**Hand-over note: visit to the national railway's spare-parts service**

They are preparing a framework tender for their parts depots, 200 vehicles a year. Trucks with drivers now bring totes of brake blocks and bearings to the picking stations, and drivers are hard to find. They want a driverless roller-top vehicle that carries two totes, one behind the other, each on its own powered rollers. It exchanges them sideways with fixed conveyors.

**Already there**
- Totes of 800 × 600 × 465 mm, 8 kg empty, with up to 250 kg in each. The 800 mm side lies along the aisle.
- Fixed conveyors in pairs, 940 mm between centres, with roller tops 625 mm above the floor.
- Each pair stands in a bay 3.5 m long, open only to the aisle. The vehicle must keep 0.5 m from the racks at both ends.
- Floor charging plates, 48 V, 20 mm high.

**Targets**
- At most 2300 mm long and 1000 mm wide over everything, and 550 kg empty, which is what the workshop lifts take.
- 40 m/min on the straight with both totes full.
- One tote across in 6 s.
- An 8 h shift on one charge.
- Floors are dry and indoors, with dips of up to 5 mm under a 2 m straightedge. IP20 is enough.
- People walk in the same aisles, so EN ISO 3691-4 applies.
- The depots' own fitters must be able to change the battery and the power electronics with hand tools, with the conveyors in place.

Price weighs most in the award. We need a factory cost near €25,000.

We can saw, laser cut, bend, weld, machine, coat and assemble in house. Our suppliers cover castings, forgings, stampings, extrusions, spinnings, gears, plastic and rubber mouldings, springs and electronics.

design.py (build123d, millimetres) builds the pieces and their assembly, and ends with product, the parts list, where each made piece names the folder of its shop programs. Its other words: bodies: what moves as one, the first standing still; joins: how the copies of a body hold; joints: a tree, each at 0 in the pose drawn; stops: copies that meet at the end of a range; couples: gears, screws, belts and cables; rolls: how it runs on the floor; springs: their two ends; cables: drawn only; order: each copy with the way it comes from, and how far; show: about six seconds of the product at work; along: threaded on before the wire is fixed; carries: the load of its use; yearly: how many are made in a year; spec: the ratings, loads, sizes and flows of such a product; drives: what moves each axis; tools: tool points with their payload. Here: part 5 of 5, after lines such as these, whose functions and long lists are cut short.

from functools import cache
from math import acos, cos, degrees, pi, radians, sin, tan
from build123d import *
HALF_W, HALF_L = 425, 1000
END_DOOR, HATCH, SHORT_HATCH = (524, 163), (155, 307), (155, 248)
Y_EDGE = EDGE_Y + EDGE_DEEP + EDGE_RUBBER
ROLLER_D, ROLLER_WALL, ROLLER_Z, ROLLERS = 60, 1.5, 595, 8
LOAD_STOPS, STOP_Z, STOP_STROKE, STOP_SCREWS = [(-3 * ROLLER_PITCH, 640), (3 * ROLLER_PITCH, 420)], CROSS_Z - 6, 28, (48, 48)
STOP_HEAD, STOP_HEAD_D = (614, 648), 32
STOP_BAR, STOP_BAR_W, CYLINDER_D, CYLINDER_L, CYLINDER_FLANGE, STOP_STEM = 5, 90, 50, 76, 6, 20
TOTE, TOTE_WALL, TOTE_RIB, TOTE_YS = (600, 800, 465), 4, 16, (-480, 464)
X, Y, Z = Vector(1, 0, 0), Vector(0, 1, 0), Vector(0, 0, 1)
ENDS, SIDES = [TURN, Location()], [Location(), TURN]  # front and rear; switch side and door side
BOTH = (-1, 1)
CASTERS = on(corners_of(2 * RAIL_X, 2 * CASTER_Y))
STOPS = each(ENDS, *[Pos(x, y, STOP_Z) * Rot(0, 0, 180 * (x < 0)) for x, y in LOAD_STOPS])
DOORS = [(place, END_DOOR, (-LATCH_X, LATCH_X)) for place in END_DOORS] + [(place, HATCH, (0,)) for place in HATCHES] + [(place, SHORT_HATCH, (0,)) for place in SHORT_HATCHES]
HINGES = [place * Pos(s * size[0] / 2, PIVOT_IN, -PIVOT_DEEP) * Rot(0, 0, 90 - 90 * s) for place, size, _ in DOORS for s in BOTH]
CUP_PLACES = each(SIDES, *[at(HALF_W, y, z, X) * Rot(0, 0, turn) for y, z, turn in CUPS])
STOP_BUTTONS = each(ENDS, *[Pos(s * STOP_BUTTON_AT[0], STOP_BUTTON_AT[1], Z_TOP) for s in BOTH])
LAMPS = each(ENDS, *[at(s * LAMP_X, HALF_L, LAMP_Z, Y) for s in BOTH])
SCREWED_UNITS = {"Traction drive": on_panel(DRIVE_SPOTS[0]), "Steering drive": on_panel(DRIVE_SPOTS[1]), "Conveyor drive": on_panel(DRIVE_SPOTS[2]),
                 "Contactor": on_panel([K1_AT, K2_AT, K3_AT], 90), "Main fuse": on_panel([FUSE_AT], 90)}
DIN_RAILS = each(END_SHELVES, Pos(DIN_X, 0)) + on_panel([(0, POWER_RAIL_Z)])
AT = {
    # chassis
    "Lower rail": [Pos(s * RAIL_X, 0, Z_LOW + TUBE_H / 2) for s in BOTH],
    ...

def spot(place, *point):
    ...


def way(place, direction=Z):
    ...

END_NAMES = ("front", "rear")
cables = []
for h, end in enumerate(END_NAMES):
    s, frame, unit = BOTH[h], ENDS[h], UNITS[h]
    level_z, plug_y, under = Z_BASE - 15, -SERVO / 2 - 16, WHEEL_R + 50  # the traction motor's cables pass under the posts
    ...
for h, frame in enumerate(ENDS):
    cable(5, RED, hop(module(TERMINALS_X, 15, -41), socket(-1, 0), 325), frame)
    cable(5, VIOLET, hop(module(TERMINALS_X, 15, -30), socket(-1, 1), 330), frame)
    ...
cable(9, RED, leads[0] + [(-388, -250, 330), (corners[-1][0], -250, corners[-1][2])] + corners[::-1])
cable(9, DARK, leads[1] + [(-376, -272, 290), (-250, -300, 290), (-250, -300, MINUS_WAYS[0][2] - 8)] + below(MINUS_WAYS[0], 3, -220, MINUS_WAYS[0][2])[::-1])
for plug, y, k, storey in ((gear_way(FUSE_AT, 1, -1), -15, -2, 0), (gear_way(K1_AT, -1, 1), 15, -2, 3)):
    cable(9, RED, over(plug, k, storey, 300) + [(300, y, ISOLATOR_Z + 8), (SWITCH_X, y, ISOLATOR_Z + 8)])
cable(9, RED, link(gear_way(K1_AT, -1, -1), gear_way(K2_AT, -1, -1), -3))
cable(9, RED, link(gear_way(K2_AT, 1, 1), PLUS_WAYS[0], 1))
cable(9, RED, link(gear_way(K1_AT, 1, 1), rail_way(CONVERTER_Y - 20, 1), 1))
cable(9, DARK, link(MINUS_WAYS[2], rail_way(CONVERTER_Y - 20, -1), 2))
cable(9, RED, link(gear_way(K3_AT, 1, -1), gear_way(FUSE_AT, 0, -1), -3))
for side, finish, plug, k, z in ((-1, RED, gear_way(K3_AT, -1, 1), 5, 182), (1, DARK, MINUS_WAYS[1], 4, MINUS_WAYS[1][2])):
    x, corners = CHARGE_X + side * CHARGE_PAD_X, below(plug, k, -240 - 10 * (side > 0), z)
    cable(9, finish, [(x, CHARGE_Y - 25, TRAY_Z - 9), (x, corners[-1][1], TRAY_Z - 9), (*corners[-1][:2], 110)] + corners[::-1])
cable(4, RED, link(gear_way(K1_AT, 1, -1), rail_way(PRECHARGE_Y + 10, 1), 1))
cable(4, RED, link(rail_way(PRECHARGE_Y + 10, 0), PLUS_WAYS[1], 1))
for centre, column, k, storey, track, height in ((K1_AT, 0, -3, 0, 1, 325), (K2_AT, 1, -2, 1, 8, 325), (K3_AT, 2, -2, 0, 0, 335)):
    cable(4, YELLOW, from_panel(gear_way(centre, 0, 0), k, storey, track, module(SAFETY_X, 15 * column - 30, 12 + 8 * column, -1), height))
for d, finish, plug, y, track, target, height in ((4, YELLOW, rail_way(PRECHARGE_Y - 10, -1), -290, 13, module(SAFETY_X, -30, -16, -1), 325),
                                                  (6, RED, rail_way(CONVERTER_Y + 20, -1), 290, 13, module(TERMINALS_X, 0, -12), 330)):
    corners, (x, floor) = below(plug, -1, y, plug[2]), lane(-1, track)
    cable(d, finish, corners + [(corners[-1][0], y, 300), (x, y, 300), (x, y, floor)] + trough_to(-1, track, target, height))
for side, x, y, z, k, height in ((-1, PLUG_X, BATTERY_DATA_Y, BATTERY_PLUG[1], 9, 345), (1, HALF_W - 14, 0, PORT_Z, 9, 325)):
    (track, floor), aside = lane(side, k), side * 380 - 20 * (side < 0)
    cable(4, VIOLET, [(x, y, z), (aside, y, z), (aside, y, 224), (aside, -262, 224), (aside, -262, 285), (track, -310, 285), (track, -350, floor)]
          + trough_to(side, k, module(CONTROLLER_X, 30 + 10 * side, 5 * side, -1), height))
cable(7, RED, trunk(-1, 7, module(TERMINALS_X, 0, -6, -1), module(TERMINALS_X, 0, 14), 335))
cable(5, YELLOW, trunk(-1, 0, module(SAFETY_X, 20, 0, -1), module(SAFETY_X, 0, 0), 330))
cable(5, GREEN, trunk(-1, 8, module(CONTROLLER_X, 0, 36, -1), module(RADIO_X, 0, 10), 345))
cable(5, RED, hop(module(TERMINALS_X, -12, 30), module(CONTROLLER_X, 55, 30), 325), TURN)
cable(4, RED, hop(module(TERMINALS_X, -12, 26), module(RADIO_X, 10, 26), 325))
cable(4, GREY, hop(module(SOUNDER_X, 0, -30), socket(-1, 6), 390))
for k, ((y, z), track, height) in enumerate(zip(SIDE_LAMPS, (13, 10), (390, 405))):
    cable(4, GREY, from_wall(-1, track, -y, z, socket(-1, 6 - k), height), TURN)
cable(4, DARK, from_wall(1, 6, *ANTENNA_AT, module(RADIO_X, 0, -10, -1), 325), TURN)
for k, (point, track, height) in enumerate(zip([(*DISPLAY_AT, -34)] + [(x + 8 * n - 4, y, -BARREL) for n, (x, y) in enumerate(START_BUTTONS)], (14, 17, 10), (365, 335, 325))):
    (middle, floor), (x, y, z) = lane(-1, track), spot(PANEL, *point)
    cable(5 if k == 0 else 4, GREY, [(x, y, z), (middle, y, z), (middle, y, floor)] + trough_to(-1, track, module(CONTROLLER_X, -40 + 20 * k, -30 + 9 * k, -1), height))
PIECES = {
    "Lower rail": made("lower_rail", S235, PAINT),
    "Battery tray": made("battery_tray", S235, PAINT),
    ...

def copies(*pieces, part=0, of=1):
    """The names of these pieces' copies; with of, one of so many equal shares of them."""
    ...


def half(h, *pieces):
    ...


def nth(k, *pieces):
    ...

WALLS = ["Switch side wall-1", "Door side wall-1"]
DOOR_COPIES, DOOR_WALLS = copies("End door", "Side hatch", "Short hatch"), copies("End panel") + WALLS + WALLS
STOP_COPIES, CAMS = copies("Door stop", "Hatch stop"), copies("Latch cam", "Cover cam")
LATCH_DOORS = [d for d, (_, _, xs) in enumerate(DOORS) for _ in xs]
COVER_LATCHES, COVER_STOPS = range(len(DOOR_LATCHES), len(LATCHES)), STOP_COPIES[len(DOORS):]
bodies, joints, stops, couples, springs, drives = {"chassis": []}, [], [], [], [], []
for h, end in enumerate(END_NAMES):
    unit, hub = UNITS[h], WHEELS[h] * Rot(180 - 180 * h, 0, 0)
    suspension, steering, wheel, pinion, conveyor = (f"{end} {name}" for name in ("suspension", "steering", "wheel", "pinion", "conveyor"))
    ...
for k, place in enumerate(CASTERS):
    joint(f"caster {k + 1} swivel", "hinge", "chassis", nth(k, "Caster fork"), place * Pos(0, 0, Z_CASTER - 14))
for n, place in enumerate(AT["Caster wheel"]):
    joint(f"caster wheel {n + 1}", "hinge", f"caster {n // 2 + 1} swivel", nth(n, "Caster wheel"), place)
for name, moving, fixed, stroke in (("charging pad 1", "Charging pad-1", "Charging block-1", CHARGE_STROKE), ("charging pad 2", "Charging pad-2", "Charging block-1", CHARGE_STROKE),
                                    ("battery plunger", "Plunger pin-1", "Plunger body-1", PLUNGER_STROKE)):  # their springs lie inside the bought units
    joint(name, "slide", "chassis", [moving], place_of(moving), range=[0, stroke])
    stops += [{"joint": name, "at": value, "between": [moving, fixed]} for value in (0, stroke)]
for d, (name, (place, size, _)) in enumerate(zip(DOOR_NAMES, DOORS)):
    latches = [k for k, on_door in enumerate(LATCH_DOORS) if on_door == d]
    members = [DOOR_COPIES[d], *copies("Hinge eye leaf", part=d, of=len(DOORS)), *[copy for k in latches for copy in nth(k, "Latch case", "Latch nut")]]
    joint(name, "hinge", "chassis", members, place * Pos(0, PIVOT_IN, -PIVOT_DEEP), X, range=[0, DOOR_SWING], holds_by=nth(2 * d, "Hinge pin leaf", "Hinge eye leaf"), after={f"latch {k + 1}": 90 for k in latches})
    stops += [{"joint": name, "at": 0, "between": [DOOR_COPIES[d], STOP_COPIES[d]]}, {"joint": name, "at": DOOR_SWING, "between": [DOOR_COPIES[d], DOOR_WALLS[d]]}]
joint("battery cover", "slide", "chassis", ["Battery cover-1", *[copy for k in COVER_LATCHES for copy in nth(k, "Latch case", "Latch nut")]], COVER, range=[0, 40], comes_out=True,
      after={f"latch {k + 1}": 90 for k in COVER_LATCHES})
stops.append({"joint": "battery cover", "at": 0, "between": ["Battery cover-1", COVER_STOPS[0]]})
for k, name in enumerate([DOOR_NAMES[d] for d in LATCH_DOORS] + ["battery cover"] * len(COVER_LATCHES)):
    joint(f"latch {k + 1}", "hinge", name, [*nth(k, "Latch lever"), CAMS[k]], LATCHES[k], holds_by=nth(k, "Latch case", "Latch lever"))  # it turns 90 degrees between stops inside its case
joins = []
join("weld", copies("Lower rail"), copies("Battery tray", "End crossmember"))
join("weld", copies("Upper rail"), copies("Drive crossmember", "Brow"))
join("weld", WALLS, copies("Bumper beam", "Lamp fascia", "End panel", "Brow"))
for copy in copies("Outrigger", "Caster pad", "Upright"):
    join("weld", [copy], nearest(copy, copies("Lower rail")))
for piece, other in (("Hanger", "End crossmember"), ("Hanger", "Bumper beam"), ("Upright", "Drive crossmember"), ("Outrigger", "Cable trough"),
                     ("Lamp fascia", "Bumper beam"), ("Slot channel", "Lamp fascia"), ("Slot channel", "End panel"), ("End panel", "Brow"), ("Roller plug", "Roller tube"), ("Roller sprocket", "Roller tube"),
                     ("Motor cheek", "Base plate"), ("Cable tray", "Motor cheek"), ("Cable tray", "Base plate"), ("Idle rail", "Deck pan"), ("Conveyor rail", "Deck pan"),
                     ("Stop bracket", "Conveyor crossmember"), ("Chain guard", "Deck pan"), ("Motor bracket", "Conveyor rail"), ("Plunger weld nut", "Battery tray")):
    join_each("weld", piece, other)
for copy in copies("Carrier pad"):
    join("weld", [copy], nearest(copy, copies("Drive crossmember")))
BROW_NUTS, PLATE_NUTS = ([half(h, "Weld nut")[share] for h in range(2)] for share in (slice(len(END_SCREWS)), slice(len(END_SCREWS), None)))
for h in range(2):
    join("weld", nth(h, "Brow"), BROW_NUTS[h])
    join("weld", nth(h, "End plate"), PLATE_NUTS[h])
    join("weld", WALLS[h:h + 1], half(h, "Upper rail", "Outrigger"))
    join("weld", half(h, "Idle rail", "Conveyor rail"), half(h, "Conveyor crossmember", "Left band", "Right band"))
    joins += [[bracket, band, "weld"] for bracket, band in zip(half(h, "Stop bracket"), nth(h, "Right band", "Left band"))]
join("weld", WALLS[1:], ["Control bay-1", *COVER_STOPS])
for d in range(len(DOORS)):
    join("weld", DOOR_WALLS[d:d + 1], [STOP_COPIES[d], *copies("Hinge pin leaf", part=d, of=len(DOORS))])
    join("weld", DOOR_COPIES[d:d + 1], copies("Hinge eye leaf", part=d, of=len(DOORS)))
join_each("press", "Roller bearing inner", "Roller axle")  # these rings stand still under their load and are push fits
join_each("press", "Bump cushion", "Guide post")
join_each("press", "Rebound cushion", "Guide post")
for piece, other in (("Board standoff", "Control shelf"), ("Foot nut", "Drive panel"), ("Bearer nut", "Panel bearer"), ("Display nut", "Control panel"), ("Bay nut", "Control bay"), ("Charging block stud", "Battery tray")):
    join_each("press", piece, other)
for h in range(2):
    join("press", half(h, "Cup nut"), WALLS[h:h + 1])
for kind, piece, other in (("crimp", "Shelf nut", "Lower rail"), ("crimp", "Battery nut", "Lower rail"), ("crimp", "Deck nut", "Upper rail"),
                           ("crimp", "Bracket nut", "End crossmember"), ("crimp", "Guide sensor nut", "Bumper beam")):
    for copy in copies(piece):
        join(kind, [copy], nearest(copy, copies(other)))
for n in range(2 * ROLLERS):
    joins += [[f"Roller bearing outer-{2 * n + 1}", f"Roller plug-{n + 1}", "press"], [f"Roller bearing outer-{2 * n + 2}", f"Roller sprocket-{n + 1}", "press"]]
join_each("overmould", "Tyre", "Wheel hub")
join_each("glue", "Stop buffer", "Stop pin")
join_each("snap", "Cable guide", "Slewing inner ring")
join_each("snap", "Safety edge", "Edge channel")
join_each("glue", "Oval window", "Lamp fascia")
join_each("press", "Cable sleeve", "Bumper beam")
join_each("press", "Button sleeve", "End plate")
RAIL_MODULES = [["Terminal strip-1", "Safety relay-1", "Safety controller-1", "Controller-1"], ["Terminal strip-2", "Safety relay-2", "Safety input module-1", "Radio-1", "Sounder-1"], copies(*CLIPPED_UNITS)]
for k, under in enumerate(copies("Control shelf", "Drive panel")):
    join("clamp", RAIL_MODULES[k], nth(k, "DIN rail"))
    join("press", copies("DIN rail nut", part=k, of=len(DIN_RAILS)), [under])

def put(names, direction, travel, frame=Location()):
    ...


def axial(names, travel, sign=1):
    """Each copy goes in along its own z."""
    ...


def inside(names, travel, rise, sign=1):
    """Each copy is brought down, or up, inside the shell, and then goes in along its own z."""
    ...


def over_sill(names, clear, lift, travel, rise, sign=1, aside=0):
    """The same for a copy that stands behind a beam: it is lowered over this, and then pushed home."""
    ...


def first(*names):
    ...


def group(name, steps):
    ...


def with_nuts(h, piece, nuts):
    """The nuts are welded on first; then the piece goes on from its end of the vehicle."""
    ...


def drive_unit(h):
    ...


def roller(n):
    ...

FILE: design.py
def conveyor_module(h):
    end, these = END_NAMES[h], lambda *pieces: half(h, *pieces)
    fit = lambda sign, travel, *pieces: axial(these(*pieces), travel, sign)
    numbers = range(h * ROLLERS, (h + 1) * ROLLERS)
    steps = (first(*these("Deck pan")) + put(these("Idle rail"), Z, 220) + put(these("Conveyor crossmember"), Z, 160) + put(these("Chain guard"), Y, 130, ENDS[h]) + put(these("Conveyor rail"), Z, 220)
             + [{"put": these("Motor bracket"), "path": [way(ENDS[h], Y * -60), [0, 0, 220]]}] + put(these("Stop bracket"), Z, 140) + put(these("Left band"), X, 30, ENDS[h]) + put(these("Right band"), -X, 30, ENDS[h])
             + [{"put": these("Cable gland"), "path": [[0, 0, 14], way(ENDS[h], X * 30), [0, 0, 210]]}] + fit(1, 20, "Gland nut")
             + [{"put": these("Gearmotor case", "Gearmotor shaft"), "path": [way(ENDS[h], Y * -37), [0, 0, 220]]}]
             + fit(1, 110, "Gearmotor screw, thread lock") + fit(-1, 90, "Motor sprocket") + [{"put": these("Sprocket set screw"), "path": [way(AT["Sprocket set screw"][h], Z * 30), [0, 0, 220]]}]
             + fit(1, 200, "Load stop cylinder", "Load stop plunger", "Load stop head") + fit(1, 200, "Cylinder screw, thread lock") + fit(1, 180, "Photocell")
             + [{"put": [copy], "path": [[0, 0, -50], way(ENDS[h], X * 50 * (1 - 2 * k)), [0, 0, 200]]} for k, copy in enumerate(these("Photocell nut"))]
             + [step for n in numbers for step in put([f"@roller {n + 1}"], Z, 120)] + fit(1, 70, "Axle screw, thread lock") + fit(1, 35, "Light beam") + fit(1, 15, "Reflector")
             + [{"put": [copy], "in_place": "opened"} for copy in these("Chain")])
    return ([step for n in numbers for step in roller(n)] + group(f"{end} conveyor", steps)
            + put([f"@{end} conveyor"], Z, 240) + fit(1, 230, "Deck screw, thread lock") + with_nuts(h, "End plate", PLATE_NUTS) + fit(1, 230, "End plate screw, thread lock") + fit(1, 230, "Button sleeve"))


def din_rail(k):
    """A rail with its nuts and screws; the modules slide on from its end."""
    these = lambda piece: copies(piece, part=k, of=len(DIN_RAILS))
    return (axial(these("DIN rail nut"), 20) + axial(these("DIN rail"), 30) + axial(these("DIN rail screw, thread lock"), 30)
            + [step for copy in RAIL_MODULES[k] for step in put([copy], X if k == 2 else -X, 440, DIN_RAILS[k])])


def shelves(h):
    end, these = END_NAMES[h], lambda *pieces: half(h, *pieces)
    bearer = first(*these("Panel bearer")) + axial(these("Bearer nut"), 30)
    control = first(*these("Control shelf")) + put(these("Board standoff"), -Z, 20) + din_rail(h) + put(these("IO board"), Z, 90) + put(these("Board screw"), Z, 90)
    scanner = first(*these("Scanner bracket")) + put(these("Scanner"), Y, 30, ENDS[h]) + axial(these("Scanner screw, thread lock"), 60)
    return (group(f"{end} scanner", scanner) + [{"put": [f"@{end} scanner"], "path": [[0, 0, -23.5], way(ENDS[h], Y * -65), [0, 0, -175]]}] + axial(these("Bracket screw, thread lock"), 190)
            + [{"put": these("Guide sensor"), "from": [0, 0, -1], "travel": 80}] + axial(these("Guide sensor screw"), 40)
            + group(f"{end} bearer", bearer) + put([f"@{end} bearer"], Z, 260) + group(f"{end} control shelf", control) + put([f"@{end} control shelf"], Z, 240) + put(these("Shelf screw, thread lock"), Z, 250))


def side(h):
    """A side wall with what is welded and pressed into it."""
    behind_it = [STOP_COPIES[2 + h], STOP_COPIES[4 + h]] + ["Control bay-1", *COVER_STOPS] * h
    steps = first(WALLS[h]) + put(behind_it, -X, 30, SIDES[h]) + axial(half(h, "Cup nut") + copies("Bay nut") * h, 10)
    return group(f"side {h + 1}", steps) + put([f"@side {h + 1}"], X, 40, SIDES[h])


order = group("battery tray", first("Battery tray-1") + put(copies("Charging block stud"), Z, 20) + axial(copies("Plunger weld nut"), 20))
order += (first("Lower rail-1") + put(["Lower rail-2"], X, 50) + put(["@battery tray"], -Z, 130) + put(copies("End crossmember"), Z, 80)
         + put(copies("Hanger"), -Z, 210) + put(copies("Bumper beam"), -Z, 60) + put(copies("Outrigger", "Upright"), Z, 200) + put(copies("Cable trough"), Z, 200)
         + put(copies("Drive crossmember"), Z, 50) + put(copies("Carrier pad"), -Z, 400) + put(copies("Caster pad"), -Z, 150) + put(copies("Upper rail"), Z, 50))
for h in range(2):
    order += put(nth(h, "Slot channel"), Y, 80, ENDS[h]) + put(nth(h, "Lamp fascia"), Y, 80, ENDS[h]) + put(nth(h, "End panel"), Y, 80, ENDS[h]) + with_nuts(h, "Brow", BROW_NUTS)
order += side(0) + side(1) + over_sill(STOP_COPIES[:2], 10, 40, 100, 240, -1) + axial(DOOR_COPIES, 40)
order += [step for k in range(len(HINGES)) for step in axial(nth(k, "Hinge pin leaf", "Hinge eye leaf"), 20, -1)]
# The weldment is coated here.
order += axial(copies("Shelf nut", "Deck nut"), 250) + axial(copies("Battery nut", "Bracket nut"), 190) + axial(copies("Guide sensor nut"), 40)
for k, copy in enumerate(copies("Hinge friction nut")):
    inward, rise = (60, 240) if DOORS[k // 2][1] == END_DOOR else (25, -220)
    order += [{"put": [copy], "path": [way(HINGES[k], X * -14), way(HINGES[k], Z * -inward), [0, 0, rise]]}]
for k, d in enumerate(LATCH_DOORS):
    order += axial(nth(k, "Latch case", "Latch lever"), 70)
    if DOORS[d][1] == END_DOOR:
        order += inside(nth(k, "Latch nut"), 90, 280) + over_sill(nth(k, "Latch cam"), 6, 30, 90, 250, -1, 30)
    else:
        order += inside(nth(k, "Latch nut"), 22, -200) + inside(nth(k, "Latch cam"), 22, -200, -1)
for k in range(len(CUP_PLACES)):
    order += group(f"reset cup {k + 1}", first(f"Reset cup-{k + 1}") + axial(nth(k, "Reset button"), 60)
                   + axial(nth(k + len(STOP_BUTTONS), "Button nut"), 40)) + put([f"@reset cup {k + 1}"], Z, 70, CUP_PLACES[k])
order += (axial(copies("Cup screw, thread lock"), 30) + axial(copies("Signal lamp", "Side lamp", "Antenna", "Docking transceiver"), 70)
          + inside(copies("Lamp nut")[:len(LAMPS)], 110, -150) + inside(copies("Lamp nut")[len(LAMPS):] + copies("Transceiver nut"), 70, 120)
          + axial(copies("Pendant socket"), 30) + inside(copies("Socket nut"), 30, -120) + inside(copies("Oval window"), 110, -150, -1)
          + axial(copies("Isolator plate", "Isolator knob"), 40) + [{"put": copies("Isolator switch"), "path": [[-18, 0, 0], [0, 0, 30], [-60, 0, 0], [0, 0, 200]]}])
order += [step for k in range(len(CASTERS)) for step in put(nth(k, "Caster plate", "Caster fork") + copies("Caster wheel", part=k, of=len(CASTERS)), -Z, 170)] + axial(copies("Caster screw, thread lock"), 190)
for h in range(2):
    order += axial(nth(h, "Cable sleeve"), 65) + put(nth(h, "Edge channel"), Y, 30, ENDS[h]) + axial(half(h, "Channel screw, thread lock"), 30) + put(nth(h, "Safety edge"), Y, 30, ENDS[h]) + drive_unit(h)
order += put(copies("Charging block", "Charging pad"), -Z, 60) + axial(copies("Charging block nut"), 50) + shelves(0) + shelves(1)
order += group("drive panel", first("Drive panel-1") + axial(copies("Foot nut"), 100) + din_rail(2)) + put(["@drive panel"], Z, 290) + axial(copies("Wing screw, thread lock"), 240)
order += conveyor_module(0) + conveyor_module(1)
for h, end in enumerate(END_NAMES):
    order += group(f"{end} end cap", first(*nth(h, "End cap")) + axial(half(h, "Emergency stop button", "Emergency stop head"), 60)
                   + axial(copies("Button nut", part=h, of=4), 40)) + put([f"@{end} end cap"], Z, 130)
order += put(copies("Divider cap"), Z, 130) + axial(copies("Cap screw, thread lock"), 20)
order += axial(copies(*SCREWED_UNITS), 340) + axial(copies("Foot screw, thread lock"), 340)  # through the control bay, the way that they are changed
order += group("control panel", first("Control panel-1") + axial(copies("Display nut"), 10) + axial(copies("Display", "Start button"), 50) + axial(copies("Display screw, thread lock", "Start button nut"), 40))
order += put(["@control panel"], -X, 70) + axial(copies("Panel screw, thread lock"), 40) + put(copies("Battery"), -X, 780) + axial(copies("Battery screw, thread lock"), 130)
order += [{"put": copies("Plunger body", "Plunger pin"), "path": [[0, 22, 0], [0, 0, -130]]}]
order += group("battery cover", first("Battery cover-1") + [step for k in COVER_LATCHES for step in axial(nth(k, "Latch case", "Latch lever"), 30) + axial(nth(k, "Latch nut"), 25)])
order += put(["@battery cover"], -X, 40)
for copy, s in zip(copies("Cover cam"), BOTH):  # they go on with the cover, turned open
    order += [{"put": [copy], "path": [[6, 0, 0], [0, 50 * s, 0], [10, 0, 0], [0, 0, -110]]}]
order += put(copies("Tote"), Z, 60)

LOWERED, RAISED = ({f"{end} load stop {k}": value for end in END_NAMES for k in (1, 2)} for value in (-STOP_STROKE, 0))
FEED = 250
FEED_TURN = degrees(FEED / (ROLLER_D / 2))

product = {
    "name": "Two-station roller-top warehouse transport AMR",
    "yearly": 200,
    "pieces": PIECES, "bodies": bodies, "joins": joins, "joints": joints, "stops": stops, "couples": couples, "springs": springs, "drives": drives, "cables": cables, "order": order,
    "rolls": {"along": [0, -1, 0], "wheels": [[f"{end} wheel", f"Tyre-{h + 1}"] for h, end in enumerate(END_NAMES)] + [[f"caster wheel {n + 1}", copy] for n, copy in enumerate(copies("Caster wheel"))]},
    "tools": [{"on": f"Tote-{h + 1}", "at": [0, y, ROLLER_Z + ROLLER_D / 2 + 6], "payload_kg": 250} for h, y in enumerate(TOTE_YS)],
    "carries": [{"on": half(h, "Roller tube")[1:-1], "newtons": 2450} for h in range(2)],
    "show": [{"move": {"front steering": 30, "rear steering": -30}, "seconds": 0.6}, {"move": {"front steering": 0, "rear steering": 0}, "seconds": 0.6}, {"move": {"roll": 600}, "seconds": 1.5},
             {"move": {"front steering": 90, "rear steering": 90}, "seconds": 1}, {"move": LOWERED, "seconds": 0.8},
             {"move": {"front conveyor": -FEED_TURN, "rear conveyor": FEED_TURN, "front tote": FEED, "rear tote": FEED}, "seconds": 1.5},
             {"move": {"front conveyor": 0, "rear conveyor": 0, "front tote": 0, "rear tote": 0}, "seconds": 1.5}, {"move": RAISED, "seconds": 0.8}],
    "spec": {"grams": 416000, "size": [2 * Y_EDGE, 2 * HALF_W, None], "volts": 48, "watts": 330, "run_hours": 8, "ip": 20,
             "loads": [{"on": "Load stop plunger-3", "newtons": 2300, "way": [-1, 0, 0], "at": spot(STOPS[2], -STOP_STEM / 2, 0, STOP_HEAD[1] - 11 - STOP_Z)}]},
}
